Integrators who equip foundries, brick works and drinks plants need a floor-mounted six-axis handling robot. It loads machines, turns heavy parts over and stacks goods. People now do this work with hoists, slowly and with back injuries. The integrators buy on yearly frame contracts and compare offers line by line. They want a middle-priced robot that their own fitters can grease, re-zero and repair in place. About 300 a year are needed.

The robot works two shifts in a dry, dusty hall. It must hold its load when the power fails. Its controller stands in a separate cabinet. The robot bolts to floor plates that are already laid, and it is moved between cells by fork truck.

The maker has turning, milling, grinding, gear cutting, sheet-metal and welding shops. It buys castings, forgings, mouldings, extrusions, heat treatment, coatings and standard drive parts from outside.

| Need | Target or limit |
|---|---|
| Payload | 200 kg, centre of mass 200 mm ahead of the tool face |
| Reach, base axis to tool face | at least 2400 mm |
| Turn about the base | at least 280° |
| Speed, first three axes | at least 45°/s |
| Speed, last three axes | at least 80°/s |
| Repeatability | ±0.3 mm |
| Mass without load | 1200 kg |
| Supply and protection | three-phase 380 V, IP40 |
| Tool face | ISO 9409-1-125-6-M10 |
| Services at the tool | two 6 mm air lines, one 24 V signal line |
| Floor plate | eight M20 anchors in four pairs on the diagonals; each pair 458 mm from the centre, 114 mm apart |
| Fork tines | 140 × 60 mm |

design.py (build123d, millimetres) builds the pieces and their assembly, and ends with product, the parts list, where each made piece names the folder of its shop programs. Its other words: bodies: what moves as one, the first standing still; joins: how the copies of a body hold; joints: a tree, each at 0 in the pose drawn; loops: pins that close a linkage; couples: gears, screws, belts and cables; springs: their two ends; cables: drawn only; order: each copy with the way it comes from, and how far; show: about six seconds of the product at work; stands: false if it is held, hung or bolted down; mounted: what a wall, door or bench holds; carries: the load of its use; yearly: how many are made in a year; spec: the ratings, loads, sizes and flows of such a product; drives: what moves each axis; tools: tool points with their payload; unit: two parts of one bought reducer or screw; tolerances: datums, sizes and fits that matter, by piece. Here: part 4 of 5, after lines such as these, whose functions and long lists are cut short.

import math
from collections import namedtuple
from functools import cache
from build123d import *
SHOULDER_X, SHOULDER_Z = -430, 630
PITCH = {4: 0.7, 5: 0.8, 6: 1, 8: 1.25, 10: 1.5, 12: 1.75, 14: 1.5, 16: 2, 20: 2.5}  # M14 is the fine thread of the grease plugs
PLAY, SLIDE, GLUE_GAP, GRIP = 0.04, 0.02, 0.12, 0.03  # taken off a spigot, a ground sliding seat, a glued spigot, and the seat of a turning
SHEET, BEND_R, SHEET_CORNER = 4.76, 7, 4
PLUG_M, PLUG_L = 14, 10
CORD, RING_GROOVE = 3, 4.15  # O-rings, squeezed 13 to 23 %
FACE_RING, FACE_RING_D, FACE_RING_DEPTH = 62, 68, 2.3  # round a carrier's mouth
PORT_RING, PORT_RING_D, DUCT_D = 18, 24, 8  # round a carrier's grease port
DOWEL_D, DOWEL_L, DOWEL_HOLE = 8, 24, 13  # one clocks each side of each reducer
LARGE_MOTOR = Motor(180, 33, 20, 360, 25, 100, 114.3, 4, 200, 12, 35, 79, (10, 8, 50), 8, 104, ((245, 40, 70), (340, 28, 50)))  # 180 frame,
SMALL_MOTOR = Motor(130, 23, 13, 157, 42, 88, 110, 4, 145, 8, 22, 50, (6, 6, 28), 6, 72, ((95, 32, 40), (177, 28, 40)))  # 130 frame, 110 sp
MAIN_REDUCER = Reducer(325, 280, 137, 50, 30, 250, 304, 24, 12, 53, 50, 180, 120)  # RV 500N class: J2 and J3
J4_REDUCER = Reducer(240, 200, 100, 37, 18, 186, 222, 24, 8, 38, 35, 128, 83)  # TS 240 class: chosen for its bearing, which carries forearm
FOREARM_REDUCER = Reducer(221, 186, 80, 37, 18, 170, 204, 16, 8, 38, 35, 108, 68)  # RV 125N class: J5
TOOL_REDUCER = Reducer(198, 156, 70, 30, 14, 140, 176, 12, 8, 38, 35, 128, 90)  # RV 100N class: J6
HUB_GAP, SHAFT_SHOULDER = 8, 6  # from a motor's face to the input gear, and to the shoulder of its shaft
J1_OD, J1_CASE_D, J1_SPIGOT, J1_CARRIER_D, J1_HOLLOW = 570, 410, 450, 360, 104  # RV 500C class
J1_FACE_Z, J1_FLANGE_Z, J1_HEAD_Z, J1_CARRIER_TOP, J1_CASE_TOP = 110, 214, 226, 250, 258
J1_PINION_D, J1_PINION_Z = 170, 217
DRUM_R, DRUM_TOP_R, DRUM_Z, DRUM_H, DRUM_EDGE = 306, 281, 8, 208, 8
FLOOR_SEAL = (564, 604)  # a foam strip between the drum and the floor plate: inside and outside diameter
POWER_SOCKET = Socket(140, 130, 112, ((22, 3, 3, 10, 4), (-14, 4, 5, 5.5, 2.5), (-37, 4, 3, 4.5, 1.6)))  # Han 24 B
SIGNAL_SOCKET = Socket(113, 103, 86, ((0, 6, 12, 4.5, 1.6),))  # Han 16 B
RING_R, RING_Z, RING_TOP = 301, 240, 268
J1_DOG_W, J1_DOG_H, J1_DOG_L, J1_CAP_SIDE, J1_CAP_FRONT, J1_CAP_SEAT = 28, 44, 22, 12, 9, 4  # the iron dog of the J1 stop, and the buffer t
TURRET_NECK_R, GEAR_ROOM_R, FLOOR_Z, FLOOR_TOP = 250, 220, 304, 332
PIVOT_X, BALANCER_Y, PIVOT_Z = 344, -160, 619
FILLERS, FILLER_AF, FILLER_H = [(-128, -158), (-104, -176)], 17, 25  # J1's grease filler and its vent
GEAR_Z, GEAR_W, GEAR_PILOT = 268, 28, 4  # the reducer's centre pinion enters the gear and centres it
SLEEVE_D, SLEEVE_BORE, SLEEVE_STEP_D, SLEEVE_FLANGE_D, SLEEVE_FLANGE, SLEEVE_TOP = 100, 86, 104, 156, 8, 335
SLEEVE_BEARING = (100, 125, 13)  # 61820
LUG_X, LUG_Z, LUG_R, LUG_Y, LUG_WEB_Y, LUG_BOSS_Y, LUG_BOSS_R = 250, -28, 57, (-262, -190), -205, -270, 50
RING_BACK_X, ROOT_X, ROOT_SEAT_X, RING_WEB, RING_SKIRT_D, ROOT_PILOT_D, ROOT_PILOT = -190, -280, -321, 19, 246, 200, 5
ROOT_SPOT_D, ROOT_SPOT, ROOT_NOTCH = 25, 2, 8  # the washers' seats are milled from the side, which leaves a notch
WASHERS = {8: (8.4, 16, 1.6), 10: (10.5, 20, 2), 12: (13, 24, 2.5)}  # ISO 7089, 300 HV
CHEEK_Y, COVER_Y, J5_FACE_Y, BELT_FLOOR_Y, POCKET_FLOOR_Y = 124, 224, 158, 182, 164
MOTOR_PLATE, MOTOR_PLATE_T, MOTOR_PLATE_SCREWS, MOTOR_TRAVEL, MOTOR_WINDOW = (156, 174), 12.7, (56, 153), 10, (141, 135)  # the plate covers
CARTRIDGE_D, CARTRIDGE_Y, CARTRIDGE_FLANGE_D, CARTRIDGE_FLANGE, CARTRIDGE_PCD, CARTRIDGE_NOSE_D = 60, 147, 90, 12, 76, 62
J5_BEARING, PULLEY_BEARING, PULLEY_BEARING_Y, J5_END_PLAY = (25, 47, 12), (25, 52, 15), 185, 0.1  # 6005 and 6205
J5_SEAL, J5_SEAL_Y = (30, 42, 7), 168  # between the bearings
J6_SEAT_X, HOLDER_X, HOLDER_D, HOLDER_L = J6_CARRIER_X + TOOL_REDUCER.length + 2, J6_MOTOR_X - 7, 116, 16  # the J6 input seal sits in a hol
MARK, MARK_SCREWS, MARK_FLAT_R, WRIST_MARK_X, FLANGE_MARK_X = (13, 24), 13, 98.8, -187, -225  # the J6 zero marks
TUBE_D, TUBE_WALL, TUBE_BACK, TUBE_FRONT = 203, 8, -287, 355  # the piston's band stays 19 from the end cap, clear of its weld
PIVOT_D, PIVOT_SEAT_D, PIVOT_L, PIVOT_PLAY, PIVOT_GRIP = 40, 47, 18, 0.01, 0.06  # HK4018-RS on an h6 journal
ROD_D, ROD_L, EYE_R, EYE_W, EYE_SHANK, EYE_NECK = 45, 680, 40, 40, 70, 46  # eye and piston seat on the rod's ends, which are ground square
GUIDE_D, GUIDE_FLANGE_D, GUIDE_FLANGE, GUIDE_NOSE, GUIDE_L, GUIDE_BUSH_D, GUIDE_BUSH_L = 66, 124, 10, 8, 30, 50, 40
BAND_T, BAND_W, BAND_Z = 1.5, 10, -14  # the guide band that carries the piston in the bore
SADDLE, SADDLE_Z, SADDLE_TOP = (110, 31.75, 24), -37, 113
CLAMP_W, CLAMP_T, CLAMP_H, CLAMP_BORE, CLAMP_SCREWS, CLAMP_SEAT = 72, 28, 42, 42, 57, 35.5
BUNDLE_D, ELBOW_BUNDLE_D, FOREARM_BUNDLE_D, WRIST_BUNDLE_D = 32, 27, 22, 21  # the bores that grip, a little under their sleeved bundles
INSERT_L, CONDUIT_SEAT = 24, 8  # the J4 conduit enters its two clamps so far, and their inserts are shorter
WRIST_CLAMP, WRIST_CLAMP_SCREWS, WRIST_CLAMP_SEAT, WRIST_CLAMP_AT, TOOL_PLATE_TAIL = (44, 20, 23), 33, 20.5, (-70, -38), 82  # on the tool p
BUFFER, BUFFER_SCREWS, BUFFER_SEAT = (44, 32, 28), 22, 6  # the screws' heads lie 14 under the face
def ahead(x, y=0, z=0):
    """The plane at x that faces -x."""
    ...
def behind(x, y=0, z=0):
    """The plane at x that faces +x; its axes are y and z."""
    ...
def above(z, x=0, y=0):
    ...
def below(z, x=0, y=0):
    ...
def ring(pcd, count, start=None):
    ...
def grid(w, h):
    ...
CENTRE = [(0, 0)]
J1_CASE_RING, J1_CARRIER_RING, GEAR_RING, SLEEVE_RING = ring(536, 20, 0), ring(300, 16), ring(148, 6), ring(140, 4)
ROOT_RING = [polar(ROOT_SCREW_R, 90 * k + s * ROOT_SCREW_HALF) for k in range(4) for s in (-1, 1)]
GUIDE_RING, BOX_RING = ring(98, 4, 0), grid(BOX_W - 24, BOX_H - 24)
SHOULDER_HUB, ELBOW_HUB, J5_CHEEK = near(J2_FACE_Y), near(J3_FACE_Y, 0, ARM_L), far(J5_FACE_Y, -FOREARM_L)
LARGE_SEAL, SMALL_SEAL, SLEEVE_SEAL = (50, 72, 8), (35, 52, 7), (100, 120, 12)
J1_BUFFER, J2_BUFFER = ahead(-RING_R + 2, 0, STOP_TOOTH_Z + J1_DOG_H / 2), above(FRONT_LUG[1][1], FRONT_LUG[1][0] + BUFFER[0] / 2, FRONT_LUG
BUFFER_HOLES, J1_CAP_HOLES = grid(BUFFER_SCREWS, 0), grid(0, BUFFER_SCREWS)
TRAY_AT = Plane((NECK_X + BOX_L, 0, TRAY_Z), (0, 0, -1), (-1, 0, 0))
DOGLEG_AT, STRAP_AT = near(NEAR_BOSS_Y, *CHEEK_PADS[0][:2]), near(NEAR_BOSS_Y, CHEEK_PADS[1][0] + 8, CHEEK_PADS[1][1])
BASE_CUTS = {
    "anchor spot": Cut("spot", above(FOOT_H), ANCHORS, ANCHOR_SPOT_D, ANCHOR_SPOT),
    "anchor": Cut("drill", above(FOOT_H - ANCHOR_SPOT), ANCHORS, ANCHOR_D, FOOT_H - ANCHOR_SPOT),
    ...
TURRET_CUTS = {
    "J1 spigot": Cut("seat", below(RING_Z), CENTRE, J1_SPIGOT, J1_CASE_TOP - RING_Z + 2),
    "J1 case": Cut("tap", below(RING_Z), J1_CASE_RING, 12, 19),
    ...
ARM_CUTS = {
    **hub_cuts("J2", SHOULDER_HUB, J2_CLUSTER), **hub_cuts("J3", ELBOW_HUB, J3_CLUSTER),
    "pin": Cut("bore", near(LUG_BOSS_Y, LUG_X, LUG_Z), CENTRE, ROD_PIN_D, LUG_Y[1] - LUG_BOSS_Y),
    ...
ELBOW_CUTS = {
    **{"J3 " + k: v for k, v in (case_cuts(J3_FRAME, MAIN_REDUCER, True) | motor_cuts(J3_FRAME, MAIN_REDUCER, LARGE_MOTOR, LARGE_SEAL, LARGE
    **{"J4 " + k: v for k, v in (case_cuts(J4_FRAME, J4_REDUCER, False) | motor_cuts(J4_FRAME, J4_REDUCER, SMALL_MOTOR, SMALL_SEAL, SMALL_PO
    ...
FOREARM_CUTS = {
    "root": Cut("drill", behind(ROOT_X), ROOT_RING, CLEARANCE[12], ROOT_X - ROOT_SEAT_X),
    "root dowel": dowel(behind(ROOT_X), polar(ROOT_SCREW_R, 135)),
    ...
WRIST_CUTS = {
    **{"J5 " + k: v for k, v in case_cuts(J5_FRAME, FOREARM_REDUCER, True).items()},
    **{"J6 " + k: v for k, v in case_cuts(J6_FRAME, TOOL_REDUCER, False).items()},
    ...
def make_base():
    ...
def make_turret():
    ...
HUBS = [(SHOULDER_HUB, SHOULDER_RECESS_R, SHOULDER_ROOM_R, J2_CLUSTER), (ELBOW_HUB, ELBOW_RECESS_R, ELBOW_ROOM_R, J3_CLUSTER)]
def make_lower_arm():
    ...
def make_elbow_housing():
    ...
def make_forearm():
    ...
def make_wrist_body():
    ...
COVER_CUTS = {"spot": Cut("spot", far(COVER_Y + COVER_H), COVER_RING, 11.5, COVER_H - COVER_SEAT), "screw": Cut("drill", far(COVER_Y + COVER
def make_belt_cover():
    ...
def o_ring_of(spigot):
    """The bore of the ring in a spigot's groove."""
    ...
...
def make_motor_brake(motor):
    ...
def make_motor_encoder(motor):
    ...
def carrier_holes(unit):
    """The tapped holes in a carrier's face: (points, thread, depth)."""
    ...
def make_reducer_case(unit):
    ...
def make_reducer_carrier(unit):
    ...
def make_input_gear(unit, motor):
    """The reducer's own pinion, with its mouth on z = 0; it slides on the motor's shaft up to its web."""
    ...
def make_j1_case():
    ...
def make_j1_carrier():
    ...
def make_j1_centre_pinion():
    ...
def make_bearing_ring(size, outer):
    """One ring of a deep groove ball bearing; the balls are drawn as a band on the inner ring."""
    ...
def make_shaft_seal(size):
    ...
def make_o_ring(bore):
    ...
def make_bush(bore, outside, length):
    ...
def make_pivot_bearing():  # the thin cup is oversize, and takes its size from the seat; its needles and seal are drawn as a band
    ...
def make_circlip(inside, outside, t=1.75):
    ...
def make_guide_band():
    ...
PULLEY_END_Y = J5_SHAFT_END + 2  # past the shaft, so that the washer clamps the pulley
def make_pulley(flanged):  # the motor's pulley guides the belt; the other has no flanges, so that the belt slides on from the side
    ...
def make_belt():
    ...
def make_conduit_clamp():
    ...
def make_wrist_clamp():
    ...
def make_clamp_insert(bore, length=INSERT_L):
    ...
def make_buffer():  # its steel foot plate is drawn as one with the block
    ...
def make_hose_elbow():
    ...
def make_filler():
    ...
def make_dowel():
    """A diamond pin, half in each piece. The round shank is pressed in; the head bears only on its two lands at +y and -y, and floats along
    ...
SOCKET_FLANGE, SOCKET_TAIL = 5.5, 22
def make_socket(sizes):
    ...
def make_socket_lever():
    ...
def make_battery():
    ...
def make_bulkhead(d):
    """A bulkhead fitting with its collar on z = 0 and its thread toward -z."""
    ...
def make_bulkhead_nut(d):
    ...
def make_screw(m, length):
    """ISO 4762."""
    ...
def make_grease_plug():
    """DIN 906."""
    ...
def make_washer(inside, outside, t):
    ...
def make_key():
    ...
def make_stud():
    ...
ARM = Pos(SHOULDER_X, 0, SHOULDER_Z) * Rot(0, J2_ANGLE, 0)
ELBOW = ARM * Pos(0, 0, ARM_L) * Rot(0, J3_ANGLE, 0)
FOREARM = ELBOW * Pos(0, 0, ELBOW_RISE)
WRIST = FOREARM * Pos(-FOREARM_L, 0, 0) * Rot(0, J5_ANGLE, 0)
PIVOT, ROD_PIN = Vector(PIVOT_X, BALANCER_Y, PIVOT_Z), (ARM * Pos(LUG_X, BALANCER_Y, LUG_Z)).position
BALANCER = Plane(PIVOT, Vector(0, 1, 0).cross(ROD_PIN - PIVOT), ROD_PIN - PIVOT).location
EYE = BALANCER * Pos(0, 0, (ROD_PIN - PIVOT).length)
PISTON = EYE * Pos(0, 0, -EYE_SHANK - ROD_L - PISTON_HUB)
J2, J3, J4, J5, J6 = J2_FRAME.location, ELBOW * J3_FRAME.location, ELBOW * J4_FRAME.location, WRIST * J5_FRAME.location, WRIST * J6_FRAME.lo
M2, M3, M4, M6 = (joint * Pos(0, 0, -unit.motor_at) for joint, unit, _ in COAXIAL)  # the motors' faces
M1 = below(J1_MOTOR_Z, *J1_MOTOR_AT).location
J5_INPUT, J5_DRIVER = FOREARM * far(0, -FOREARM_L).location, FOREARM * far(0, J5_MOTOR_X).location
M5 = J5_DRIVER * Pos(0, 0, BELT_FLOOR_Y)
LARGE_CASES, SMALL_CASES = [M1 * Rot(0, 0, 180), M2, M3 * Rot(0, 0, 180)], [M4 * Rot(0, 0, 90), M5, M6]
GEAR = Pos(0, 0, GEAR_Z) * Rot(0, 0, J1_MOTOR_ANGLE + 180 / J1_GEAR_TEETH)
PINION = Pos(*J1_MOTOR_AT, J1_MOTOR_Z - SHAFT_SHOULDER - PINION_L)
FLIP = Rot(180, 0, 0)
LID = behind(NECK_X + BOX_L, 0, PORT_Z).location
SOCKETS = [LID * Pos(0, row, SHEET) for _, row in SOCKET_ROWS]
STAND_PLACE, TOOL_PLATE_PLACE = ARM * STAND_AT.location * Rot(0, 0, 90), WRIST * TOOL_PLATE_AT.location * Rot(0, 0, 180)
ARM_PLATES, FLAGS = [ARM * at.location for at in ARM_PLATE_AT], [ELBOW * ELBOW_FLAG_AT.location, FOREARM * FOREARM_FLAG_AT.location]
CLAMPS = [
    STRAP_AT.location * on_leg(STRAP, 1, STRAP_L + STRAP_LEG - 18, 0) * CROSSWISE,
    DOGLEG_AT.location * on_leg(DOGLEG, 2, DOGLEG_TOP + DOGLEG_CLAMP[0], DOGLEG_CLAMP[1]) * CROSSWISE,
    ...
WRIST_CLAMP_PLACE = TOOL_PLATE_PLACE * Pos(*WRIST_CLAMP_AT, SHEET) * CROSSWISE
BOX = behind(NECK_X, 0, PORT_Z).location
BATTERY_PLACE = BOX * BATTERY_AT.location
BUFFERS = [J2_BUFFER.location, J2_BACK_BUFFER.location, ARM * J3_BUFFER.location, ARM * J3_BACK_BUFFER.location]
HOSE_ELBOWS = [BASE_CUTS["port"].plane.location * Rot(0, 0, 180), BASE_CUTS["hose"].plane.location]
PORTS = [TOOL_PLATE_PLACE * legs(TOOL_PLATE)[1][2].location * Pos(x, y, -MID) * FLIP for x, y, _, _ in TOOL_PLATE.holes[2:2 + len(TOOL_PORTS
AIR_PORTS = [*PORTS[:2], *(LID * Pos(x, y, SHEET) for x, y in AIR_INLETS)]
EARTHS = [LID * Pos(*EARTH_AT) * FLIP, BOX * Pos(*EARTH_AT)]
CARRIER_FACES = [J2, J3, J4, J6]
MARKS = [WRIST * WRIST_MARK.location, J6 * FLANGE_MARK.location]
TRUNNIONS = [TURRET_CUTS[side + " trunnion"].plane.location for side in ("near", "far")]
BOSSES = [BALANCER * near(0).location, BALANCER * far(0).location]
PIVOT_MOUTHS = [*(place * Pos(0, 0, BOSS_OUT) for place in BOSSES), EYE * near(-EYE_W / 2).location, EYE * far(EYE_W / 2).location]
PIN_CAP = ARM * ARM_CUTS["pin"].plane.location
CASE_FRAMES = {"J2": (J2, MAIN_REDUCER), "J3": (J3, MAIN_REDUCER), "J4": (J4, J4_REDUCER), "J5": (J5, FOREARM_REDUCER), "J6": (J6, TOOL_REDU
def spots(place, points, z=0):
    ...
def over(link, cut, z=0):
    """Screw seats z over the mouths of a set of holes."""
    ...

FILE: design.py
def case_screws(joint):
    place, unit = CASE_FRAMES[joint]
    return spots(place, ring(unit.pcd, unit.screws), -unit.nose)


def motor_screws(face, motor):
    return spots(face * FLIP, ring(motor.pcd, 4), motor.flange)


def gear_screw(face, motor):
    return [face * Pos(0, 0, motor.shaft_l + 8)]


def o_ring_place(joint):
    place, unit = CASE_FRAMES[joint]
    return place * Pos(0, 0, -unit.nose - unit.flange - 6.9)


def seal_place(face, motor):
    return face * Pos(0, 0, motor.pilot + 7)


def clamp_screws(*numbers):
    return [spot for k in numbers for spot in spots(CLAMPS[k], grid(CLAMP_SCREWS, 0), CLAMP_SEAT)]


HERE = Location()
# The piece that a dowel is pressed into, the body that it moves with, and the mouth of its hole, with x along the radius: the spigot centres, and the dowel only clocks
DOWELS = [(piece, body, over(link, cut)[0] * Rot(0, 0, math.degrees(math.atan2(*cut.at[0][::-1])))) for piece, body, link, cut in (
    ("Base-1", "base", HERE, BASE_CUTS["dowel"]), ("Turret-1", "turret", HERE, TURRET_CUTS["J1 dowel"]),
    ("Turret-1", "turret", HERE, TURRET_CUTS["case dowel"]), ("Lower arm-1", "lower arm", ARM, ARM_CUTS["J2 dowel"]),
    ("Elbow housing-1", "elbow", ELBOW, ELBOW_CUTS["J3 case dowel"]), ("Lower arm-1", "lower arm", ARM, ARM_CUTS["J3 dowel"]),
    ("Elbow housing-1", "elbow", ELBOW, ELBOW_CUTS["J4 case dowel"]), ("J4 ring-1", "forearm", J4, RING_CUTS["carrier dowel"]._replace(plane=below(0))),
    ("Wrist body-1", "wrist", WRIST, WRIST_CUTS["J5 case dowel"]), ("Forearm-1", "forearm", FOREARM, FOREARM_CUTS["dowel"]),
    ("Wrist body-1", "wrist", WRIST, WRIST_CUTS["J6 case dowel"]), ("Tool flange-1", "flange", J6, FLANGE_CUTS["carrier dowel"]),
    ("J4 ring-1", "forearm", J4, RING_CUTS["root dowel"]))]
PORT_RINGS = [over(link, cuts["port ring"], -FACE_RING_DEPTH / 2)[0] for link, cuts in ((HERE, BASE_CUTS), (FOREARM, FOREARM_CUTS))]
# Hardened washers spread the screws' preload on the forearm's aluminium to 210 MPa.
ROOT_WASHERS, CHEEK_WASHERS = spots(FOREARM * ahead(ROOT_SEAT_X + ROOT_SPOT).location, ROOT_RING), over(FOREARM, FOREARM_CUTS["carrier"])
# All screws are grade 12.9, torqued, and set with threadlocker, which also seals the gear screws and the two fill screws. The earth screws go in dry, on bare metal.
# name: thread, length, the body that it moves with, seats
SCREWS = {
    "J1 carrier screw": (16, 50, "base", over(HERE, BASE_CUTS["carrier"])),
    "Sleeve screw": (6, 20, "base", over(HERE, SLEEVE_CUTS["screw"])),
    "Box screw": (6, 100, "base", spots(LID, BOX_RING, SHEET)),
    "Socket screw": (4, 10, "base", spots(LID, SOCKET_HOLES, SHEET + SOCKET_FLANGE)),
    "Battery screw": (4, 10, "base", spots(BATTERY_PLACE, grid(BATTERY_SCREWS, 0), SOCKET_FLANGE)),
    "Tray screw": (5, 10, "base", spots(LID, TRAY_HOLES, SHEET)),
    "Earth screw": (4, 6, "base", [place * Pos(0, 0, 1.6) for place in EARTHS]),
    "J1 case screw": (12, 30, "turret", spots(below(J1_HEAD_Z).location, J1_CASE_RING)),
    "Centre gear screw": (8, 35, "centre gear", over(GEAR, GEAR_CUTS["screw"])),
    "J1 motor screw": (12, 40, "turret", motor_screws(M1, LARGE_MOTOR)),
    "J1 pinion screw": (8, 20, "J1 rotor", [PINION * Pos(0, 0, -3) * FLIP]),
    "J1 fill screw": (10, 16, "turret", over(HERE, TURRET_CUTS["J1 fill"], FILLER_H)),
    "J2 case screw": (12, 50, "turret", case_screws("J2")),
    "J2 motor screw": (12, 40, "turret", motor_screws(M2, LARGE_MOTOR)),
    "J2 gear screw": (8, 25, "J2 rotor", gear_screw(M2, LARGE_MOTOR)),
    "J2 hub screw": (12, 60, "lower arm", over(ARM, ARM_CUTS["J2 small"])),
    "J2 crank screw": (16, 60, "lower arm", over(ARM, ARM_CUTS["J2 big"])),
    "J3 hub screw": (12, 60, "lower arm", over(ARM, ARM_CUTS["J3 small"])),
    "J3 crank screw": (16, 60, "lower arm", over(ARM, ARM_CUTS["J3 big"])),
    "J3 case screw": (12, 50, "elbow", case_screws("J3")),
    "J3 motor screw": (12, 40, "elbow", motor_screws(M3, LARGE_MOTOR)),
    "J3 gear screw": (8, 25, "J3 rotor", gear_screw(M3, LARGE_MOTOR)),
    "J4 case screw": (8, 35, "elbow", case_screws("J4")),
    "J4 motor screw": (8, 30, "elbow", motor_screws(M4, SMALL_MOTOR)),
    "J4 gear screw": (6, 25, "J4 rotor", gear_screw(M4, SMALL_MOTOR)),
    "J4 ring screw": (10, 40, "forearm", over(J4, RING_CUTS["carrier"])),

    "Forearm screw": (12, 60, "forearm", [place * Pos(0, 0, WASHERS[12][2]) for place in ROOT_WASHERS]),
    "J5 case screw": (8, 35, "wrist", case_screws("J5")),
    "J5 carrier screw": (10, 45, "forearm", [place * Pos(0, 0, WASHERS[10][2]) for place in CHEEK_WASHERS]),
    "J5 gear screw": (6, 20, "J5 input", [J5_INPUT * Pos(0, 0, J5_GEAR_Y - SMALL_MOTOR.shaft_l) * FLIP]),
    "Cartridge screw": (5, 20, "forearm", over(J5_INPUT, CARTRIDGE_CUTS["screw"])),
    "J5 motor screw": (8, 25, "forearm", motor_screws(M5, SMALL_MOTOR)),
    "Motor plate screw": (8, 30, "forearm", spots(J5_DRIVER, grid(*MOTOR_PLATE_SCREWS), BELT_FLOOR_Y + MOTOR_PLATE_T + WASHERS[8][2])),
    "Driving pulley screw": (6, 16, "J5 rotor", [J5_DRIVER * Pos(0, 0, PULLEY_END_Y + 3)]),
    "Driven pulley screw": (6, 16, "J5 input", [J5_INPUT * Pos(0, 0, PULLEY_END_Y + 3)]),
    "Cover screw": (6, 25, "forearm", over(FOREARM, COVER_CUTS["screw"])),
    "J6 case screw": (8, 30, "wrist", case_screws("J6")),
    "J6 motor screw": (8, 30, "wrist", motor_screws(M6, SMALL_MOTOR)),
    "J6 gear screw": (6, 25, "J6 rotor", gear_screw(M6, SMALL_MOTOR)),
    "Flange screw": (10, 45, "flange", over(J6, FLANGE_CUTS["carrier"])),
    "Front plate screw": (10, 35, "balancer", over(BALANCER * Pos(0, 0, TUBE_FRONT), FRONT_PLATE_CUTS["flange"])),
    "Guide screw": (8, 20, "balancer", over(BALANCER * Pos(0, 0, PLATE_FRONT), GUIDE_CUTS["screw"])),
    "Piston screw": (20, 40, "rod", [PISTON * Pos(0, 0, PISTON_SEAT) * FLIP]),
    "Spring guide screw": (5, 25, "rod", over(PISTON, PISTON_CUTS["screw"])),
    "Near trunnion screw": (8, 25, "turret", over(TRUNNIONS[0], TRUNNION_CUTS["screw"])),
    "Far trunnion screw": (8, 25, "turret", over(TRUNNIONS[1], TRUNNION_CUTS["screw"])),
    "Rod pin screw": (8, 25, "lower arm", over(PIN_CAP, ROD_PIN_CUTS["screw"])),
    "Dogleg screw": (6, 16, "turret", over(HERE, TURRET_CUTS["dogleg"], SHEET)),
    "Strap screw": (8, 16, "turret", over(HERE, TURRET_CUTS["strap"], SHEET)),
    "Arm bracket screw": (8, 16, "lower arm", [s for k in ("lower plate", "upper plate", "stand") for s in over(ARM, ARM_CUTS[k], SHEET)]),
    "Elbow flag screw": (8, 16, "elbow", over(ELBOW, ELBOW_CUTS["flag"], SHEET)),
    "Forearm flag screw": (8, 20, "forearm", over(FOREARM, FOREARM_CUTS["flag"], SHEET)),
    "Tool plate screw": (6, 14, "wrist", over(WRIST, WRIST_CUTS["tool plate"], SHEET)),
    "Wrist mark screw": (4, 12, "wrist", spots(MARKS[0], grid(0, MARK_SCREWS), SHEET)),
    "Flange mark screw": (4, 10, "flange", spots(MARKS[1], grid(0, MARK_SCREWS), SHEET)),
    "Strap clamp screw": (4, 40, "turret", clamp_screws(0)),
    "Dogleg clamp screw": (4, 40, "turret", clamp_screws(1)),
    "Arm clamp screw": (4, 40, "lower arm", clamp_screws(2, 3, 4)),
    "Elbow clamp screw": (4, 40, "elbow", clamp_screws(5)),
    "Forearm clamp screw": (4, 40, "forearm", clamp_screws(6)),
    "Floor clamp screw": (4, 45, "turret", clamp_screws(7, 8)),
    "Base clamp screw": (4, 40, "base", clamp_screws(9, 10)),
    "Back clamp screw": (4, 45, "elbow", clamp_screws(11)),
    "Wrist clamp screw": (4, 25, "wrist", spots(WRIST_CLAMP_PLACE, grid(WRIST_CLAMP_SCREWS, 0), WRIST_CLAMP_SEAT)),
    "J1 buffer screw": (5, 12, "turret", over(HERE, TURRET_CUTS["J1 buffer"], J1_CAP_SEAT)),
    "J2 buffer screw": (8, 20, "turret", [s for place in BUFFERS[:2] for s in spots(place, BUFFER_HOLES, BUFFER_SEAT)]),
    "J3 buffer screw": (8, 20, "lower arm", [s for place in BUFFERS[2:] for s in spots(place, BUFFER_HOLES, BUFFER_SEAT)]),
}
PLUGS = [over(HERE, BASE_CUTS["drain"])[0], over(ARM, ARM_CUTS["J2 plug"])[0], over(ARM, ARM_CUTS["J3 plug"])[0], over(WRIST, WRIST_CUTS["J5 fill"])[0], over(WRIST, WRIST_CUTS["J6 fill"])[0], over(J6, FLANGE_CUTS["plug"])[0],
         *over(HERE, TURRET_CUTS["grease"]), *over(ELBOW, ELBOW_CUTS["J3 grease"]), *over(ELBOW, ELBOW_CUTS["J4 grease"]), *over(J4, RING_CUTS["plug"]), *over(FOREARM, FOREARM_CUTS["drain"]),
         *over(BALANCER * Pos(0, 0, TUBE_BACK), END_CAP_CUTS["jack"])]


def screws(name):
    m, length, _, seats = SCREWS[name]
    return [seat * make_screw(m, length) for seat in seats]


if __name__ == "__main__":
    clamp, buffer, plug, key, pin, guard = make_conduit_clamp(), make_buffer(), make_grease_plug(), make_key(), make_dowel(), make_cable_guard()
    boss_piece, trunnion, arm_plate, flag, lever, needles = make_trunnion_boss(), make_trunnion_pin(), make_arm_plate(), make_clamp_flag(), make_socket_lever(), make_pivot_bearing()
    end_washer, terminal, mark, hose_elbow = make_washer(6.4, 28, 3), make_washer(4.3, 9, 1.6), make_zero_mark(), make_hose_elbow()
    washers, insert, small_insert = {m: make_washer(*sizes) for m, sizes in WASHERS.items()}, make_clamp_insert(BUNDLE_D), make_clamp_insert(FOREARM_BUNDLE_D, CLAMP_T - 2 * CONDUIT_SEAT)
    filler = make_filler()
    sleeve_bearings = [Pos(0, 0, J1_PINION_Z), Pos(0, 0, GEAR_Z + GEAR_W - SLEEVE_BEARING[2])]
    assembly = Compound(children=[
        HERE * make_base(),  # Base-1
        HERE * make_washer(*FLOOR_SEAL, DRUM_Z),  # Floor seal-1
        BOX * make_connector_box(),  # Connector box-1
        LID * make_connector_plate(),  # Connector plate-1
        SOCKETS[0] * make_socket(POWER_SOCKET),  # Base socket-1
        SOCKETS[0] * lever,  # Socket lever-1
        SOCKETS[1] * make_socket(SIGNAL_SOCKET),  # Signal socket-1
        SOCKETS[1] * lever,  # Signal socket lever-1
        BATTERY_PLACE * make_battery(),  # Encoder battery-1
        TRAY_AT.location * make_harness_tray(),  # Harness tray-1
        *[place * terminal for place in EARTHS],  # Earth terminal
        *[place * hose_elbow for place in HOSE_ELBOWS],  # Hose elbow
        *[place * make_o_ring(PORT_RING) for place in PORT_RINGS],  # Port O-ring
        *[place * Pos(0, 0, -DOWEL_L / 2) * pin for _, _, place in DOWELS],  # Dowel
        HERE * make_j1_carrier(),  # J1 reducer carrier-1
        HERE * make_j1_case(),  # J1 reducer case-1
        Rot(GEAR.orientation) * make_j1_centre_pinion(),  # J1 reducer centre pinion-1
        Pos(0, 0, RING_Z + 6.9) * make_o_ring(o_ring_of(J1_SPIGOT)),  # J1 O-ring-1
        GEAR * make_centre_gear(),  # Centre gear-1
        *[place * make_bearing_ring(SLEEVE_BEARING, False) for place in sleeve_bearings],  # Centre gear bearing inner ring
        *[place * make_bearing_ring(SLEEVE_BEARING, True) for place in sleeve_bearings],  # Centre gear bearing outer ring
        HERE * make_cable_sleeve(),  # Cable sleeve-1
        Pos(0, 0, sum(SLEEVE_GROOVE[1:]) / 2) * make_o_ring(SLEEVE_GROOVE[0]),  # Sleeve O-ring-1
        below(FLOOR_Z + SLEEVE_SEAL[2] + 1).location * make_shaft_seal(SLEEVE_SEAL),  # Sleeve seal-1
        Pos(0, 0, SLEEVE_CLIP_GROOVE[1]) * make_circlip(SLEEVE_CLIP_GROOVE[0], 103.8, 2.5),  # Sleeve circlip-1
        *[plane.location * guard for plane in (above(SLEEVE_TOP), below(SLEEVE_FOOT))],  # Cable guard
        HERE * make_turret(),  # Turret-1
        *[place * filler for place in over(HERE, TURRET_CUTS["J1 fill"])],  # Filler
        PINION * make_j1_pinion(),  # J1 pinion-1
        PINION * Pos(0, 0, -3) * make_washer(8.4, 44, 3),  # Pinion washer-1
        *[place * make_motor_stator(LARGE_MOTOR) for place in LARGE_CASES],  # Large motor stator
        *[place * make_motor_brake(LARGE_MOTOR) for place in LARGE_CASES],  # Large motor brake
        *[place * make_motor_encoder(LARGE_MOTOR) for place in LARGE_CASES],  # Large motor encoder
        *[place * make_motor_rotor(LARGE_MOTOR) for place in (M1, M2, M3)],  # Large motor rotor
        *[place * make_motor_stator(SMALL_MOTOR) for place in SMALL_CASES],  # Small motor stator
        *[place * make_motor_brake(SMALL_MOTOR) for place in SMALL_CASES],  # Small motor brake
        *[place * make_motor_encoder(SMALL_MOTOR) for place in SMALL_CASES],  # Small motor encoder
        *[place * make_motor_rotor(SMALL_MOTOR) for place in (M4, M5, M6)],  # Small motor rotor
        *[place * make_reducer_case(MAIN_REDUCER) for place in (J2, J3)],  # Main reducer case
        *[ARM * hub.location * Rot(0, 0, first) * make_reducer_carrier(MAIN_REDUCER) for hub, _, _, first in HUBS],  # Main reducer carrier
        *[place * Pos(0, 0, HUB_GAP) * make_input_gear(MAIN_REDUCER, LARGE_MOTOR) for place in (M2, M3)],  # Main reducer input gear
        *[o_ring_place(joint) * make_o_ring(o_ring_of(MAIN_REDUCER.spigot)) for joint in ("J2", "J3")],  # Main O-ring
        *[seal_place(place, LARGE_MOTOR) * make_shaft_seal(LARGE_SEAL) for place in (M2, M3)],  # Large input seal
        ARM * make_lower_arm(),  # Lower arm-1
        *[place * Pos(0, 0, FACE_RING_DEPTH / 2) * make_o_ring(FACE_RING) for place in CARRIER_FACES],  # Carrier O-ring
        ELBOW * make_elbow_housing(),  # Elbow housing-1
        J4 * make_reducer_case(J4_REDUCER),  # J4 reducer case-1
        J4 * make_reducer_carrier(J4_REDUCER),  # J4 reducer carrier-1
        M4 * Pos(0, 0, HUB_GAP) * make_input_gear(J4_REDUCER, SMALL_MOTOR),  # J4 reducer input gear-1
        o_ring_place("J4") * make_o_ring(o_ring_of(J4_REDUCER.spigot)),  # J4 O-ring-1
        J5 * make_reducer_case(FOREARM_REDUCER),  # Forearm reducer case-1
        FOREARM * J5_CHEEK.location * make_reducer_carrier(FOREARM_REDUCER),  # Forearm reducer carrier-1
        J5_INPUT * Pos(0, 0, J5_GEAR_Y) * FLIP * make_input_gear(FOREARM_REDUCER, SMALL_MOTOR),  # Forearm reducer input gear-1
        o_ring_place("J5") * make_o_ring(o_ring_of(FOREARM_REDUCER.spigot)),  # Forearm O-ring-1
        *[seal_place(place, SMALL_MOTOR) * make_shaft_seal(SMALL_SEAL) for place in (M4, M6)],  # Small input seal
        J4 * make_j4_ring(),  # J4 ring-1
        FOREARM * make_forearm(),  # Forearm-1
        *[place * washers[12] for place in ROOT_WASHERS],  # Root washer
        *[place * washers[10] for place in CHEEK_WASHERS],  # Cheek washer
        FOREARM * make_belt_cover(),  # Belt cover-1
        M5 * make_motor_plate(),  # Motor plate-1
        *[place * washers[8] for place in spots(J5_DRIVER, grid(*MOTOR_PLATE_SCREWS), BELT_FLOOR_Y + MOTOR_PLATE_T)],  # Motor plate washer
        J5_INPUT * make_j5_cartridge(),  # J5 cartridge-1
        J5_INPUT * Pos(0, 0, sum(CARTRIDGE_RING_GROOVE[1:]) / 2) * make_o_ring(CARTRIDGE_RING_GROOVE[0]),  # Cartridge O-ring-1
        J5_INPUT * make_j5_shaft(),  # J5 shaft-1
        J5_INPUT * Pos(0, 0, CARTRIDGE_Y) * make_bearing_ring(J5_BEARING, False),  # J5 bearing inner ring-1
        J5_INPUT * Pos(0, 0, CARTRIDGE_Y) * make_bearing_ring(J5_BEARING, True),  # J5 bearing outer ring-1
        J5_INPUT * Pos(0, 0, PULLEY_BEARING_Y) * make_bearing_ring(PULLEY_BEARING, False),  # Pulley bearing inner ring-1
        J5_INPUT * Pos(0, 0, PULLEY_BEARING_Y) * make_bearing_ring(PULLEY_BEARING, True),  # Pulley bearing outer ring-1
        J5_INPUT * Pos(0, 0, J5_SEAL_Y) * FLIP * make_shaft_seal(J5_SEAL),  # J5 seal-1
        *[J5_INPUT * Pos(0, 0, y) * key for y in J5_KEYS_Y],  # J5 key
        J5_DRIVER * make_pulley(True),  # Pulley-1
        J5_INPUT * make_pulley(False),  # Plain pulley-1
        *[place * Pos(0, 0, PULLEY_END_Y) * end_washer for place in (J5_DRIVER, J5_INPUT)],  # Pulley washer
        J5_INPUT * make_belt(),  # Belt-1
        WRIST * make_wrist_body(),  # Wrist body-1
        WRIST * ahead(HOLDER_X).location * make_seal_holder(),  # Seal holder-1
        J6 * make_reducer_case(TOOL_REDUCER),  # J6 reducer case-1
        J6 * make_reducer_carrier(TOOL_REDUCER),  # J6 reducer carrier-1
        M6 * Pos(0, 0, HUB_GAP) * make_input_gear(TOOL_REDUCER, SMALL_MOTOR),  # J6 reducer input gear-1
        o_ring_place("J6") * make_o_ring(o_ring_of(TOOL_REDUCER.spigot)),  # J6 O-ring-1
        J6 * make_tool_flange(),  # Tool flange-1
        BALANCER * make_balancer_tube(),  # Balancer tube-1
        BALANCER * Pos(0, 0, TUBE_BACK) * make_end_cap(),  # End cap-1
        BALANCER * Pos(0, 0, TUBE_FRONT) * make_tube_flange(),  # Tube flange-1
        BALANCER * Pos(0, 0, TUBE_FRONT) * make_front_plate(),  # Front plate-1
        BALANCER * Pos(0, 0, PLATE_FRONT) * make_rod_guide(),  # Rod guide-1
        BALANCER * Pos(0, 0, PLATE_FRONT - GUIDE_L) * make_bush(ROD_D + PLAY, GUIDE_BUSH_D, GUIDE_BUSH_L),  # Guide bush-1
        BALANCER * behind(0, 0, SADDLE_Z).location * make_lifting_saddle(),  # Lifting saddle-1
        *[place * boss_piece for place in BOSSES],  # Trunnion boss
        *[place * Pos(0, 0, -PIVOT_L) * needles for place in PIVOT_MOUTHS],  # Pivot bearing
        *[place * trunnion for place in TRUNNIONS],  # Trunnion pin
        PISTON * make_outer_spring(),  # Outer spring-1
        PISTON * make_middle_spring(),  # Middle spring-1
        PISTON * make_inner_spring(),  # Inner spring-1
        PISTON * make_piston(),  # Piston-1
        PISTON * Pos(0, 0, BAND_Z + 0.1) * make_guide_band(),  # Guide band-1
        PISTON * make_spring_guide(),  # Spring guide-1
        EYE * Pos(0, 0, -EYE_SHANK) * make_pull_rod(),  # Pull rod-1
        EYE * Pos(0, 0, 30 - EYE_SHANK) * make_stud(),  # Eye stud-1
        EYE * make_rod_eye(),  # Rod eye-1
        PIN_CAP * make_rod_pin(),  # Rod pin-1
        PIN_CAP * Pos(0, 0, PIN_CLIP - 1.75) * make_circlip(ROD_PIN_GROOVE[0], 49),  # Pin circlip-1
        STRAP_AT.location * make_cheek_strap(),  # Cheek strap-1
        DOGLEG_AT.location * make_cheek_dogleg(),  # Cheek dogleg-1
        *[place * arm_plate for place in ARM_PLATES],  # Arm plate
        STAND_PLACE * make_hub_stand(),  # Hub stand-1
        *[place * flag for place in FLAGS],  # Clamp flag
        *[place * clamp for place in CLAMPS],  # Conduit clamp
        *[place * insert for place in CLAMPS[:5] + CLAMPS[7:11]],  # Clamp insert
        *[place * small_insert for place in CLAMPS[5:7]],  # Forearm insert
        CLAMPS[11] * make_clamp_insert(ELBOW_BUNDLE_D),  # Elbow insert-1
        TOOL_PLATE_PLACE * make_tool_plate(),  # Tool plate-1
        WRIST_CLAMP_PLACE * make_wrist_clamp(),  # Wrist clamp-1
        *[place * make_bulkhead(14) for place in AIR_PORTS],  # Air fitting
        *[place * Pos(0, 0, -SHEET) * make_bulkhead_nut(14) for place in AIR_PORTS],  # Air fitting nut
        PORTS[2] * make_bulkhead(16),  # Tool socket-1
        PORTS[2] * Pos(0, 0, -SHEET) * make_bulkhead_nut(16),  # Tool socket nut-1
        *[place * mark for place in MARKS],  # Zero mark
        *[place * buffer for place in BUFFERS],  # Buffer
        J1_BUFFER.location * make_j1_buffer(),  # J1 buffer-1
        *[place * plug for place in PLUGS],  # Grease plug
        *screws("J1 carrier screw"),  # J1 carrier screw
        *screws("Sleeve screw"),  # Sleeve screw
        *screws("Box screw"),  # Box screw
        *screws("Socket screw"),  # Socket screw
        *screws("Battery screw"),  # Battery screw
        *screws("Tray screw"),  # Tray screw
        *screws("Earth screw"),  # Earth screw
        *screws("J1 case screw"),  # J1 case screw
        *screws("Centre gear screw"),  # Centre gear screw
        *screws("J1 motor screw"),  # J1 motor screw
        *screws("J1 pinion screw"),  # J1 pinion screw
        *screws("J1 fill screw"),  # J1 fill screw
        *screws("J2 case screw"),  # J2 case screw
        *screws("J2 motor screw"),  # J2 motor screw
        *screws("J2 gear screw"),  # J2 gear screw
        *screws("J2 hub screw"),  # J2 hub screw
        *screws("J2 crank screw"),  # J2 crank screw
        *screws("J3 hub screw"),  # J3 hub screw
        *screws("J3 crank screw"),  # J3 crank screw
        *screws("J3 case screw"),  # J3 case screw
        *screws("J3 motor screw"),  # J3 motor screw
        *screws("J3 gear screw"),  # J3 gear screw
        *screws("J4 case screw"),  # J4 case screw
        *screws("J4 motor screw"),  # J4 motor screw
        *screws("J4 gear screw"),  # J4 gear screw
        *screws("J4 ring screw"),  # J4 ring screw
        *screws("Forearm screw"),  # Forearm screw
        *screws("J5 case screw"),  # J5 case screw
        *screws("J5 carrier screw"),  # J5 carrier screw
        *screws("J5 gear screw"),  # J5 gear screw
        *screws("Cartridge screw"),  # Cartridge screw
        *screws("J5 motor screw"),  # J5 motor screw
        *screws("Motor plate screw"),  # Motor plate screw
        *screws("Driving pulley screw"),  # Driving pulley screw
        *screws("Driven pulley screw"),  # Driven pulley screw
        *screws("Cover screw"),  # Cover screw
        *screws("J6 case screw"),  # J6 case screw
        *screws("J6 motor screw"),  # J6 motor screw
        *screws("J6 gear screw"),  # J6 gear screw
        *screws("Flange screw"),  # Flange screw
        *screws("Front plate screw"),  # Front plate screw
        *screws("Guide screw"),  # Guide screw
        *screws("Piston screw"),  # Piston screw
        *screws("Spring guide screw"),  # Spring guide screw
        *screws("Near trunnion screw"),  # Near trunnion screw
        *screws("Far trunnion screw"),  # Far trunnion screw
        *screws("Rod pin screw"),  # Rod pin screw
        *screws("Dogleg screw"),  # Dogleg screw
        *screws("Strap screw"),  # Strap screw
        *screws("Arm bracket screw"),  # Arm bracket screw
        *screws("Elbow flag screw"),  # Elbow flag screw
        *screws("Forearm flag screw"),  # Forearm flag screw

        *screws("Tool plate screw"),  # Tool plate screw
        *screws("Wrist mark screw"),  # Wrist mark screw
        *screws("Flange mark screw"),  # Flange mark screw
        *screws("Strap clamp screw"),  # Strap clamp screw
        *screws("Dogleg clamp screw"),  # Dogleg clamp screw
        *screws("Arm clamp screw"),  # Arm clamp screw
        *screws("Elbow clamp screw"),  # Elbow clamp screw
        *screws("Forearm clamp screw"),  # Forearm clamp screw
        *screws("Floor clamp screw"),  # Floor clamp screw
        *screws("Base clamp screw"),  # Base clamp screw
        *screws("Back clamp screw"),  # Back clamp screw
        *screws("Wrist clamp screw"),  # Wrist clamp screw
        *screws("J1 buffer screw"),  # J1 buffer screw
        *screws("J2 buffer screw"),  # J2 buffer screw
        *screws("J3 buffer screw"),  # J3 buffer screw
    ])


# ================================================================ the product
def xyz(vector):
    return [round(v, 4) for v in Vector(vector)]


def at(place, x=0, y=0, z=0):
    return xyz((place * Pos(x, y, z)).position)


def toward(place, sign=1):
    return xyz(Plane(place).z_dir * sign)


def copies(name, count=None):
    return [f"{name}-{k + 1}" for k in range(count or len(SCREWS[name][3]))]


def thread(d, start, end, male=False, pitch=None):
    return {"male": male, "d": d, "pitch": pitch or PITCH[d], "from": list(start), "to": list(end)}


def tapped(plane, points, d, depth):
    return [thread(d, at(plane.location, x, y), at(plane.location, x, y, -depth)) for x, y in points]


def made(name, material, finish):
    return {name: {"folder": name.lower().replace(" ", "_"), "material": material, "finish": finish}}


def bought(name, finish, grams=None, material="steel", threads=None):
    return {"bought": name, "finish": finish, "material": material} | ({"grams": grams} if grams else {}) | ({"threads": threads} if threads else {})


def motor_pieces(size, motor, name, grams):
    rotor = tapped(above(motor.shaft_l), CENTRE, motor.end_m, 20)
    return {f"{size} motor stator": bought(name, "black paint", grams[0]), f"{size} motor rotor": bought(name, "steel", grams[1], threads=rotor),
            f"{size} motor brake": bought(name, "steel", grams[2]), f"{size} motor encoder": bought(name, "black paint", grams[3])}


def reducer_pieces(size, unit, name, grams):
    holes = [t for points, m, depth in carrier_holes(unit) for t in tapped(above(0), points, m, depth)]
    return {f"{size} reducer case": bought(name, "steel", grams[0]), f"{size} reducer carrier": bought(name, "steel", grams[1], threads=holes), f"{size} reducer input gear": bought(name, "steel", grams[2])}


def o_ring_piece(bore):
    return bought(f"O-ring {bore} x {CORD} NBR 70", "black rubber", material="rubber NBR")


def seal_piece(size):
    return bought("rotary shaft seal {} x {} x {}, type A, nbr".format(*size), "black rubber", material="rubber NBR")


def bulkhead_pieces(name, what, d):
    return {name: bought(what, "nickel", material="brass", threads=[thread(d, (0, 0, 0), (0, 0, -18), True, 1)]), name + " nut": bought(f"panel nut M{d}x1", "nickel", material="brass", threads=[thread(d, (0, 0, 0), (0, 0, -4), False, 1)])}


RED, BLACK, BLACKENED = "#e0161c paint", "black paint", "blackened steel"
IRON, LIGHT, MILD, C45, ALLOY = "ductile iron", "aluminium A356", "mild steel S235", "steel C45", "alloy steel 42CrMo4"
STRONG, SHAFTING, BAR_ALLOY, ACETAL, AMBER = "structural steel S355", "hardened shaft steel", "aluminium 6061-T6", "acetal (POM)", "#d98a1a plastic"
J1_REDUCER, SLEEVE_BEARING_NAME = "hollow cycloidal reducer, RV 500C class, 37.34:1, 4900 N m", "deep groove ball bearing 61820, 100 x 125 x 13"
POWER_HAN = "heavy-duty connector socket, Han 24 B bulkhead housing with lever and modular crimp insert, 500 V: 9 poles of 40 A, 20 of 16 A, 12 of 10 A, and earth"
SIGNAL_HAN = "heavy-duty connector socket, Han 16 B bulkhead housing with lever and crimp insert, 250 V: 72 poles of 10 A"
J5_BEARING_NAME, PULLEY_BEARING_NAME = "sealed deep groove ball bearing 6005-2RS, 25 x 47 x 12", "sealed deep groove ball bearing 6205-2RS, 25 x 52 x 15"
PIECES = {
    **made("Base", IRON, BLACK), **made("Turret", IRON, RED), **made("Lower arm", IRON, RED), **made("Elbow housing", IRON, RED),
    **made("Forearm", LIGHT, RED), **made("Wrist body", LIGHT, RED), **made("Belt cover", LIGHT, BLACK),
    **made("J4 ring", C45, BLACKENED), **made("Tool flange", C45, BLACKENED),
    **made("Centre gear", ALLOY, "steel"), **made("J1 pinion", ALLOY, "steel"), **made("Cable sleeve", C45, "steel"), **made("Cable guard", BAR_ALLOY, BLACK),
    **made("J5 cartridge", C45, BLACKENED), **made("J5 shaft", ALLOY, "steel"), **made("Motor plate", MILD, BLACKENED), **made("Seal holder", BAR_ALLOY, "aluminium"),
    **made("Balancer tube", MILD, BLACK), **made("End cap", MILD, BLACK), **made("Tube flange", MILD, BLACK), **made("Trunnion boss", MILD, BLACK), **made("Lifting saddle", MILD, BLACK),
    **made("Front plate", C45, BLACKENED), **made("Rod guide", C45, BLACKENED), **made("Piston", IRON, "cast iron"), **made("Pull rod", SHAFTING, BLACKENED), **made("Rod eye", ALLOY, BLACKENED),
    **made("Trunnion pin", ALLOY, BLACKENED), **made("Rod pin", ALLOY, BLACKENED), **made("Outer spring", "spring steel", "steel"), **made("Middle spring", "spring steel", "steel"), **made("Inner spring", "spring steel", "steel"), **made("Spring guide", ACETAL, "white plastic"),
    **made("Connector box", MILD, BLACK), **made("Connector plate", STRONG, BLACK), **made("Cheek strap", STRONG, BLACK), **made("Cheek dogleg", STRONG, BLACK),
    **made("Arm plate", STRONG, BLACK), **made("Hub stand", STRONG, BLACK), **made("Clamp flag", STRONG, BLACK), **made("Tool plate", STRONG, BLACK), **made("Zero mark", STRONG, BLACK),
    **made("J1 buffer", "rubber NBR", AMBER), **made("Harness tray", STRONG, BLACK),
    **motor_pieces("Large", LARGE_MOTOR, "AC servo motor 180 frame, 380 V 7.5 kW, 48 N m at 1500 rpm, 2000 rpm at most, with shaft seal, 24 V spring brake and absolute encoder", (23000, 8500, 3000, 500)),
    **motor_pieces("Small", SMALL_MOTOR, "AC servo motor 130 frame, 380 V 2 kW, 9.6 N m at 2000 rpm, 3000 rpm at most, with shaft seal, 24 V spring brake and absolute encoder", (6200, 2000, 1000, 300)),
    "J1 reducer case": bought(J1_REDUCER, "steel", 52000), "J1 reducer carrier": bought(J1_REDUCER, "steel", 95000, threads=tapped(below(J1_FACE_Z), J1_CARRIER_RING, 16, 30) + tapped(below(J1_FACE_Z), SLEEVE_RING, 6, 16)),
    "J1 reducer centre pinion": bought(J1_REDUCER, "steel", 4500, threads=tapped(above(GEAR_Z + GEAR_PILOT), GEAR_RING, 8, 24)),
    **reducer_pieces("Main", MAIN_REDUCER, "cycloidal reducer, RV 500N class, 192.75:1, 4900 N m at 15 rpm, 5770 N m at 8.7 rpm", (17000, 39000, 1200)),
    **reducer_pieces("J4", J4_REDUCER, "cycloidal bearing reducer, TS 240 class, 153:1, 1620 N m, tilting moment 5720 N m", (5600, 18800, 400)),
    **reducer_pieces("Forearm", FOREARM_REDUCER, "cycloidal reducer, RV 125N class, 161:1, 1225 N m", (4200, 9400, 300)),
    **reducer_pieces("J6", TOOL_REDUCER, "cycloidal reducer, RV 100N class, 121:1, 1000 N m", (2900, 6200, 400)),
    **{f"{name} O-ring": o_ring_piece(o_ring_of(spigot)) for name, spigot in (("J1", J1_SPIGOT), ("Main", MAIN_REDUCER.spigot), ("J4", J4_REDUCER.spigot), ("Forearm", FOREARM_REDUCER.spigot), ("J6", TOOL_REDUCER.spigot), ("Sleeve", SLEEVE_STEP_D), ("Cartridge", CARTRIDGE_D))},
    "Carrier O-ring": o_ring_piece(FACE_RING), "Port O-ring": o_ring_piece(PORT_RING),
    "Floor seal": bought("self-adhesive closed-cell foam strip 20 x 12, EPDM, squeezed to 8", "black rubber", material="rubber EPDM"),
    "Sleeve seal": seal_piece(SLEEVE_SEAL), "Large input seal": seal_piece(LARGE_SEAL), "Small input seal": seal_piece(SMALL_SEAL), "J5 seal": seal_piece(J5_SEAL),
    "Centre gear bearing inner ring": bought(SLEEVE_BEARING_NAME, "steel", 150), "Centre gear bearing outer ring": bought(SLEEVE_BEARING_NAME, "steel", 160),
    "J5 bearing inner ring": bought(J5_BEARING_NAME, "steel", 40), "J5 bearing outer ring": bought(J5_BEARING_NAME, "steel", 40),
    "Pulley bearing inner ring": bought(PULLEY_BEARING_NAME, "steel", 60), "Pulley bearing outer ring": bought(PULLEY_BEARING_NAME, "steel", 70),
    "Pin circlip": bought("shaft circlip DIN 471 40 x 1.75, groove 37.5 x 1.85", BLACKENED, material="spring steel") | {"flexible": True},
    "Sleeve circlip": bought("shaft snap ring SW 100, wire 3.4 x 2.5, groove 97 x 2.65", BLACKENED, material="spring steel") | {"flexible": True},
    "Dowel": bought(f"diamond dowel pin {DOWEL_D} x {DOWEL_L}, hardened and ground, press-fit shank p6", "steel"),
    "J5 key": bought("round-ended key 6 x 6 x 20, C45", "steel"),
    "Pulley": bought("timing pulley HTD 8M, 30 teeth, 30 mm belt, two flanges, bore 22 with keyway", "steel"), "Plain pulley": bought("timing pulley HTD 8M, 30 teeth, 30 mm belt, no flanges, bore 22 with keyway", "steel"),
    "Belt": bought("timing belt HTD 8M, 30 wide, endless, 720 long, 90 teeth", "black rubber", material="rubber CR"),
    "Pinion washer": bought("shaft end washer 8.4 x 44 x 3", "steel"), "Pulley washer": bought("shaft end washer 6.4 x 28 x 3", "steel"), "Motor plate washer": {"bought": "ISO7089 M8"},
    "Root washer": {"bought": "ISO7089 M12"}, "Cheek washer": {"bought": "ISO7089 M10"},
    "Pivot bearing": bought("sealed drawn cup needle bearing HK4018-RS, 40 x 47 x 18, greased", "steel", 50),
    "Guide band": bought("piston guide band 9.8 x 1.5, bronze-filled PTFE, cut from strip", "bronze", material="PTFE") | {"flexible": True},
    "Guide bush": bought("wrapped composite bush 45 x 50 x 40", "bronze"),
    "Eye stud": bought("stud DIN 976-1 M20 x 60, grade 10.9", "steel", threads=[thread(20, (0, 0, 0), (0, 0, -60), True)]),  # the eye is torqued against the rod's end to 350 N m, with threadlocker
    "Conduit clamp": bought("conduit clamp for 42 mm conduit, two-piece, PA6", "black plastic", material="PA6"),
    "Clamp insert": bought(f"slit rubber cable insert 43 x {BUNDLE_D} x {INSERT_L}", "black rubber", material="rubber EPDM"),
    "Elbow insert": bought(f"slit rubber cable insert 43 x {ELBOW_BUNDLE_D} x {INSERT_L}", "black rubber", material="rubber EPDM"),
    "Forearm insert": bought(f"slit rubber cable insert 43 x {FOREARM_BUNDLE_D} x {CLAMP_T - 2 * CONDUIT_SEAT}", "black rubber", material="rubber EPDM"),
    "Wrist clamp": bought(f"cable clamp for a {WRIST_BUNDLE_D} mm bundle, two-piece, PA6 with a soft lining", "black plastic", material="PA6"),
    "Filler": bought(f"hexagon extension M10 male to M10 female, {FILLER_H} long", "nickel", material="brass", threads=[thread(10, (0, 0, 0), (0, 0, -12), True), *tapped(above(FILLER_H), CENTRE, 10, 19)]),
    "Hose elbow": bought("swivel push-in elbow M14x1.5 for 10 mm tube, 16 bar", "nickel", material="brass", threads=[thread(PLUG_M, (0, 0, 0), (0, 0, 1 - PLUG_L), True)]),
    "Buffer": bought("polyurethane stop buffer 44 x 32 x 28, 95 Shore A, bonded to a steel foot plate", AMBER, material="TPU"),
    "Grease plug": bought("taper screw plug DIN906 M14x1.5, steel, hexagon socket 7", "zinc steel", threads=[thread(PLUG_M, (0, 0, 0), (0, 0, -PLUG_L), True)]),
    "Base socket": bought(POWER_HAN, "dark grey paint", 480, "aluminium"), "Socket lever": bought(POWER_HAN, "zinc steel", 30),
    "Signal socket": bought(SIGNAL_HAN, "dark grey paint", 330, "aluminium"), "Signal socket lever": bought(SIGNAL_HAN, "zinc steel", 30),
    "Encoder battery": bought("encoder back-up battery pack in its case with a snap-on lid, 3.6 V 5.2 Ah lithium thionyl chloride, with fuse and blocking diode", "black plastic", 60, "ABS"),
    "Earth terminal": bought("crimp ring terminal M4, bare, 4-6 mm2", "tin", material="copper"),
    **bulkhead_pieces("Air fitting", "push-in bulkhead fitting for 6 mm tube, M14x1, 10 bar", 14), **bulkhead_pieces("Tool socket", "circular connector socket GX16, 8 pins, 24 V 2 A", 16),
    **{name: {"bought": f"ISO4762 M{m}x{length}", "finish": "zinc steel"} for name, (m, length, _, _) in SCREWS.items()},
}


def motor_case(size, k):
    return [f"{size} motor {part}-{k}" for part in ("stator", "brake", "encoder")]


def whole_motor(size, k):
    return [*motor_case(size, k), f"{size} motor rotor-{k}"]


SPRINGS = ["Outer spring-1", "Middle spring-1", "Inner spring-1"]
INSERTS = [*copies("Clamp insert", 5), *copies("Forearm insert", 2), *copies("Clamp insert", 9)[5:], "Elbow insert-1"]


def clamps(*numbers):
    return [name for k in numbers for name in (f"Conduit clamp-{k}", INSERTS[k - 1])]


BODIES = {
    "base": ["Base-1"],
    "turret": ["Turret-1", "J1 reducer case-1", "J1 O-ring-1", "Sleeve seal-1", *motor_case("Large", 1), *motor_case("Large", 2), "Main reducer case-1", "Main O-ring-1", "Large input seal-1",
               *copies("Trunnion pin", 2), "Cheek strap-1", "Cheek dogleg-1", *clamps(1, 2, 8, 9), "J1 buffer-1", *copies("Buffer", 2), "Grease plug-7", *copies("Filler", 2)],
    "centre gear": ["Centre gear-1", "J1 reducer centre pinion-1", *copies("Centre gear bearing outer ring", 2)],
    "J1 rotor": ["Large motor rotor-1", "J1 pinion-1", "Pinion washer-1"],
    "J2 rotor": ["Large motor rotor-2", "Main reducer input gear-1"],
    "lower arm": ["Lower arm-1", *copies("Main reducer carrier", 2), "Rod pin-1", "Pin circlip-1", *copies("Arm plate", 2), "Hub stand-1", *clamps(3, 4, 5), *copies("Carrier O-ring", 2),
                  "Buffer-3", "Buffer-4", "Grease plug-2", "Grease plug-3"],
    "elbow": ["Elbow housing-1", "Main reducer case-2", "Main O-ring-2", "Large input seal-2", *motor_case("Large", 3), "J4 reducer case-1", "J4 O-ring-1", "Small input seal-1", *motor_case("Small", 1),
              "Clamp flag-1", *clamps(6, 12), "Grease plug-8", "Grease plug-9"],
    "J3 rotor": ["Large motor rotor-3", "Main reducer input gear-2"],
    "J4 rotor": ["Small motor rotor-1", "J4 reducer input gear-1"],
    "forearm": ["Forearm-1", "J4 ring-1", "J4 reducer carrier-1", "Forearm reducer carrier-1", "Belt cover-1", "Motor plate-1", *copies("Motor plate washer", 4), *motor_case("Small", 2), "J5 cartridge-1",
                "J5 bearing outer ring-1", "Pulley bearing outer ring-1", "J5 seal-1", "Belt-1", "Clamp flag-2", *clamps(7), "Carrier O-ring-3", "Cartridge O-ring-1", "Port O-ring-2",
                "Grease plug-10", "Grease plug-11", *copies("Root washer", len(ROOT_WASHERS)), *copies("Cheek washer", len(CHEEK_WASHERS))],
    "J5 rotor": ["Small motor rotor-2", "Pulley-1", "Pulley washer-1"],
    "J5 input": ["J5 shaft-1", "Forearm reducer input gear-1", "Plain pulley-1", "Pulley washer-2", *copies("J5 key", 2), "J5 bearing inner ring-1", "Pulley bearing inner ring-1"],
    "wrist": ["Wrist body-1", "Seal holder-1", "Forearm reducer case-1", "Forearm O-ring-1", "J6 reducer case-1", "J6 O-ring-1", "Small input seal-2", *motor_case("Small", 3), "Tool plate-1", "Wrist clamp-1",
              *copies("Air fitting", 2), *copies("Air fitting nut", 2), "Tool socket-1", "Tool socket nut-1", "Grease plug-4", "Grease plug-5", "Zero mark-1"],
    "J6 rotor": ["Small motor rotor-3", "J6 reducer input gear-1"],
    "flange": ["Tool flange-1", "J6 reducer carrier-1", "Grease plug-6", "Zero mark-2", "Carrier O-ring-4"],
    "balancer": ["Balancer tube-1", "End cap-1", "Tube flange-1", "Front plate-1", "Rod guide-1", "Guide bush-1", "Lifting saddle-1", *copies("Trunnion boss", 2), *copies("Pivot bearing", 2), *SPRINGS, "Grease plug-12"],
    "rod": ["Pull rod-1", "Piston-1", "Guide band-1", "Spring guide-1", "Eye stud-1", "Rod eye-1", "Pivot bearing-3", "Pivot bearing-4"],
}
for k, (_, body, _) in enumerate(DOWELS):
    BODIES[body].append(f"Dowel-{k + 1}")
for name, (_, _, body, _) in SCREWS.items():
    BODIES[body] += copies(name)

UP, DOWN, NEAR, FAR = [0, 0, 1], [0, 0, -1], [0, -1, 0], [0, 1, 0]
MAIN_RATIO, J4_RATIO, FOREARM_RATIO, TOOL_RATIO, J1_RATIO = 192.75, 153, 161, 121, 37.34  # input turns to one of the carrier, with the case held


def hinge(name, on, moves, place, axis=None, travel=None):
    return {"name": name, "type": "hinge", "on": on, "moves": moves, "at": at(place), "axis": axis or toward(place)} | ({"range": travel} if travel else {})


def drive(joint, size, k, rated, peak, speed):
    return {"joint": joint, "by": [f"{size} motor stator-{k}", f"{size} motor rotor-{k}"], "rated": rated, "peak": peak, "speed": speed, "brake": True}


def balancer_length(j2):
    return ((Pos(SHOULDER_X, 0, SHOULDER_Z) * Rot(0, j2, 0) * Pos(LUG_X, BALANCER_Y, LUG_Z)).position - PIVOT).length


# ---------------------------------------------------------------- order of assembly
def put(names, way=None, travel=None):
    return {"put": [names] if isinstance(names, str) else names} | ({"from": way, "travel": travel} if way else {})


def steer(names, place, *moves):
    """A way in of several moves, given along the axes of a place."""
    return put(names) | {"path": [xyz(Plane(place).from_local_coords(move) - place.position) for move in moves]}


def screw_in(name, which=slice(None)):
    m, length, _, seats = SCREWS[name]
    return put(copies(name)[which], toward(seats[which][0]), length + 2 * m)


def group(name, *steps):
    return {"group": name, "steps": list(steps)}


def dowel_in(k):
    return put(f"Dowel-{k}", toward(DOWELS[k - 1][2]), DOWEL_L)


def reducer_steps(joint, size, k, ring_name):
    """The reducer takes its O-ring on the bench and goes into its seat, over the dowel."""
    place, unit = CASE_FRAMES[joint]
    parts = [f"{size} reducer {part}-{k}" for part in (("case", "carrier", "input gear") if joint == "J6" else ("case", "carrier"))]
    return [dowel_in(2 * int(joint[1]) - 1), group(joint + " reducer", put(parts), put(ring_name, toward(place, -1), unit.length)), put(f"@{joint} reducer", toward(place), unit.motor_at + 20), screw_in(joint + " case screw")]


def motor_steps(joint, size, k, gear, seal, face):
    """The motor takes the input gear on the bench, and goes in and out with it through the seal."""
    return [put(seal, toward(face, -1), 80), group(joint + " drive", put(whole_motor(size, k)), put(gear, toward(face), 100), screw_in(joint + " gear screw") | {"travel": 80}),
            put(f"@{joint} drive", toward(face, -1), 220), screw_in(joint + " motor screw") | {"travel": 260}]


def face_ring(k):
    return put(f"Carrier O-ring-{k}", toward(CARRIER_FACES[k - 1], -1), 60)


def plug_in(k):
    return put(f"Grease plug-{k}", toward(PLUGS[k - 1]), 30)


def fitting_steps(name, k, place):
    return [put(f"{name}-{k}", toward(place), 30), put(f"{name} nut-{k}", toward(place, -1), 25)]


def clamp_steps(k, name, which=slice(None)):
    return [put(f"Conduit clamp-{k}", toward(CLAMPS[k - 1]), 40), screw_in(name, which), put(INSERTS[k - 1], xyz(Plane(CLAMPS[k - 1]).y_dir), CLAMP_T + 2)]


def buffer_steps(k, name):
    return [put(f"Buffer-{k}", toward(BUFFERS[k - 1]), 40), screw_in(name, slice(0, 2) if k % 2 else slice(2, 4))]


def pivot_bearing_in(k):
    return put(f"Pivot bearing-{k}", toward(PIVOT_MOUTHS[k - 1]), 30)


def bearing(name, k):
    return [f"{name} bearing inner ring-{k}", f"{name} bearing outer ring-{k}"]


OUT, IN = toward(BALANCER), toward(BALANCER, -1)
# The base stands on an open trestle until the J1 screws and the grease hose under its deck are in. The J1 motor's flange is bedded in liquid gasket.
# The balancer's tube is honed, and its flange is faced, between its saddle and its end cap, while it is open at both ends.
# For service, connector plate, tray and box draw out 100 on the harness's loop in the cellar, which brings the base's two clamps into the open.
ORDER = [
    put("Base-1"), plug_in(1), dowel_in(1), put("Port O-ring-1", UP, 110), put(copies("Hose elbow", 2), DOWN, 100),
    group("J1 unit",
          put(["J1 reducer case-1", "J1 reducer carrier-1"]), put("J1 O-ring-1", UP, 40),
          group("sleeve", put("Cable sleeve-1"), put("Sleeve O-ring-1", UP, 160), put("Cable guard-2", DOWN, 30)), put("@sleeve", DOWN, 250), screw_in("Sleeve screw"),
          group("centre gear", put("J1 reducer centre pinion-1"), put(bearing("Centre gear", 1), DOWN, 30), put("Centre gear-1", UP, 40), screw_in("Centre gear screw"), put(bearing("Centre gear", 2), UP, 30)),
          put("@centre gear", UP, 130), put("Sleeve circlip-1", UP, 45), group("turret", put("Turret-1"), put("Sleeve seal-1", DOWN, 110), dowel_in(2)), put("@turret", UP, 150), screw_in("J1 case screw")),
    put("@J1 unit", UP, 160), screw_in("J1 carrier screw"), put("Floor seal-1", DOWN, 20), put("Cable guard-1", UP, 30), put(copies("Filler", 2), UP, 20), screw_in("J1 fill screw"),
    *[s for k in range(2) for s in clamp_steps(8 + k, "Floor clamp screw", slice(2 * k, 2 * k + 2))],
    group("J1 drive", put(whole_motor("Large", 1)), put("J1 pinion-1", DOWN, 80), put("Pinion washer-1", DOWN, 20), screw_in("J1 pinion screw")), put("@J1 drive", UP, 120), screw_in("J1 motor screw"),
    *reducer_steps("J2", "Main", 1, "Main O-ring-1"), *motor_steps("J2", "Large", 2, "Main reducer input gear-1", "Large input seal-1", M2), plug_in(7),
    put("J1 buffer-1", toward(J1_BUFFER.location), 40), screw_in("J1 buffer screw"), *buffer_steps(1, "J2 buffer screw"), *buffer_steps(2, "J2 buffer screw"),
    group("lower arm", put("Lower arm-1"), face_ring(1), face_ring(2), dowel_in(4), dowel_in(6)), put("@lower arm", NEAR, 200), screw_in("J2 crank screw"), screw_in("J2 hub screw"), plug_in(2),
    *buffer_steps(3, "J3 buffer screw"), *buffer_steps(4, "J3 buffer screw"),
    group("elbow", put("Elbow housing-1"), *reducer_steps("J3", "Main", 2, "Main O-ring-2"), *motor_steps("J3", "Large", 3, "Main reducer input gear-2", "Large input seal-2", M3), plug_in(8),
          *reducer_steps("J4", "J4", 1, "J4 O-ring-1"), *motor_steps("J4", "Small", 1, "J4 reducer input gear-1", "Small input seal-1", M4), plug_in(9),
          group("J4 ring", put("J4 ring-1"), face_ring(3), dowel_in(8), dowel_in(13), plug_in(10)), put("@J4 ring", toward(J4), 100), screw_in("J4 ring screw")),
    put("@elbow", FAR, 200), screw_in("J3 crank screw"), screw_in("J3 hub screw"), plug_in(3),
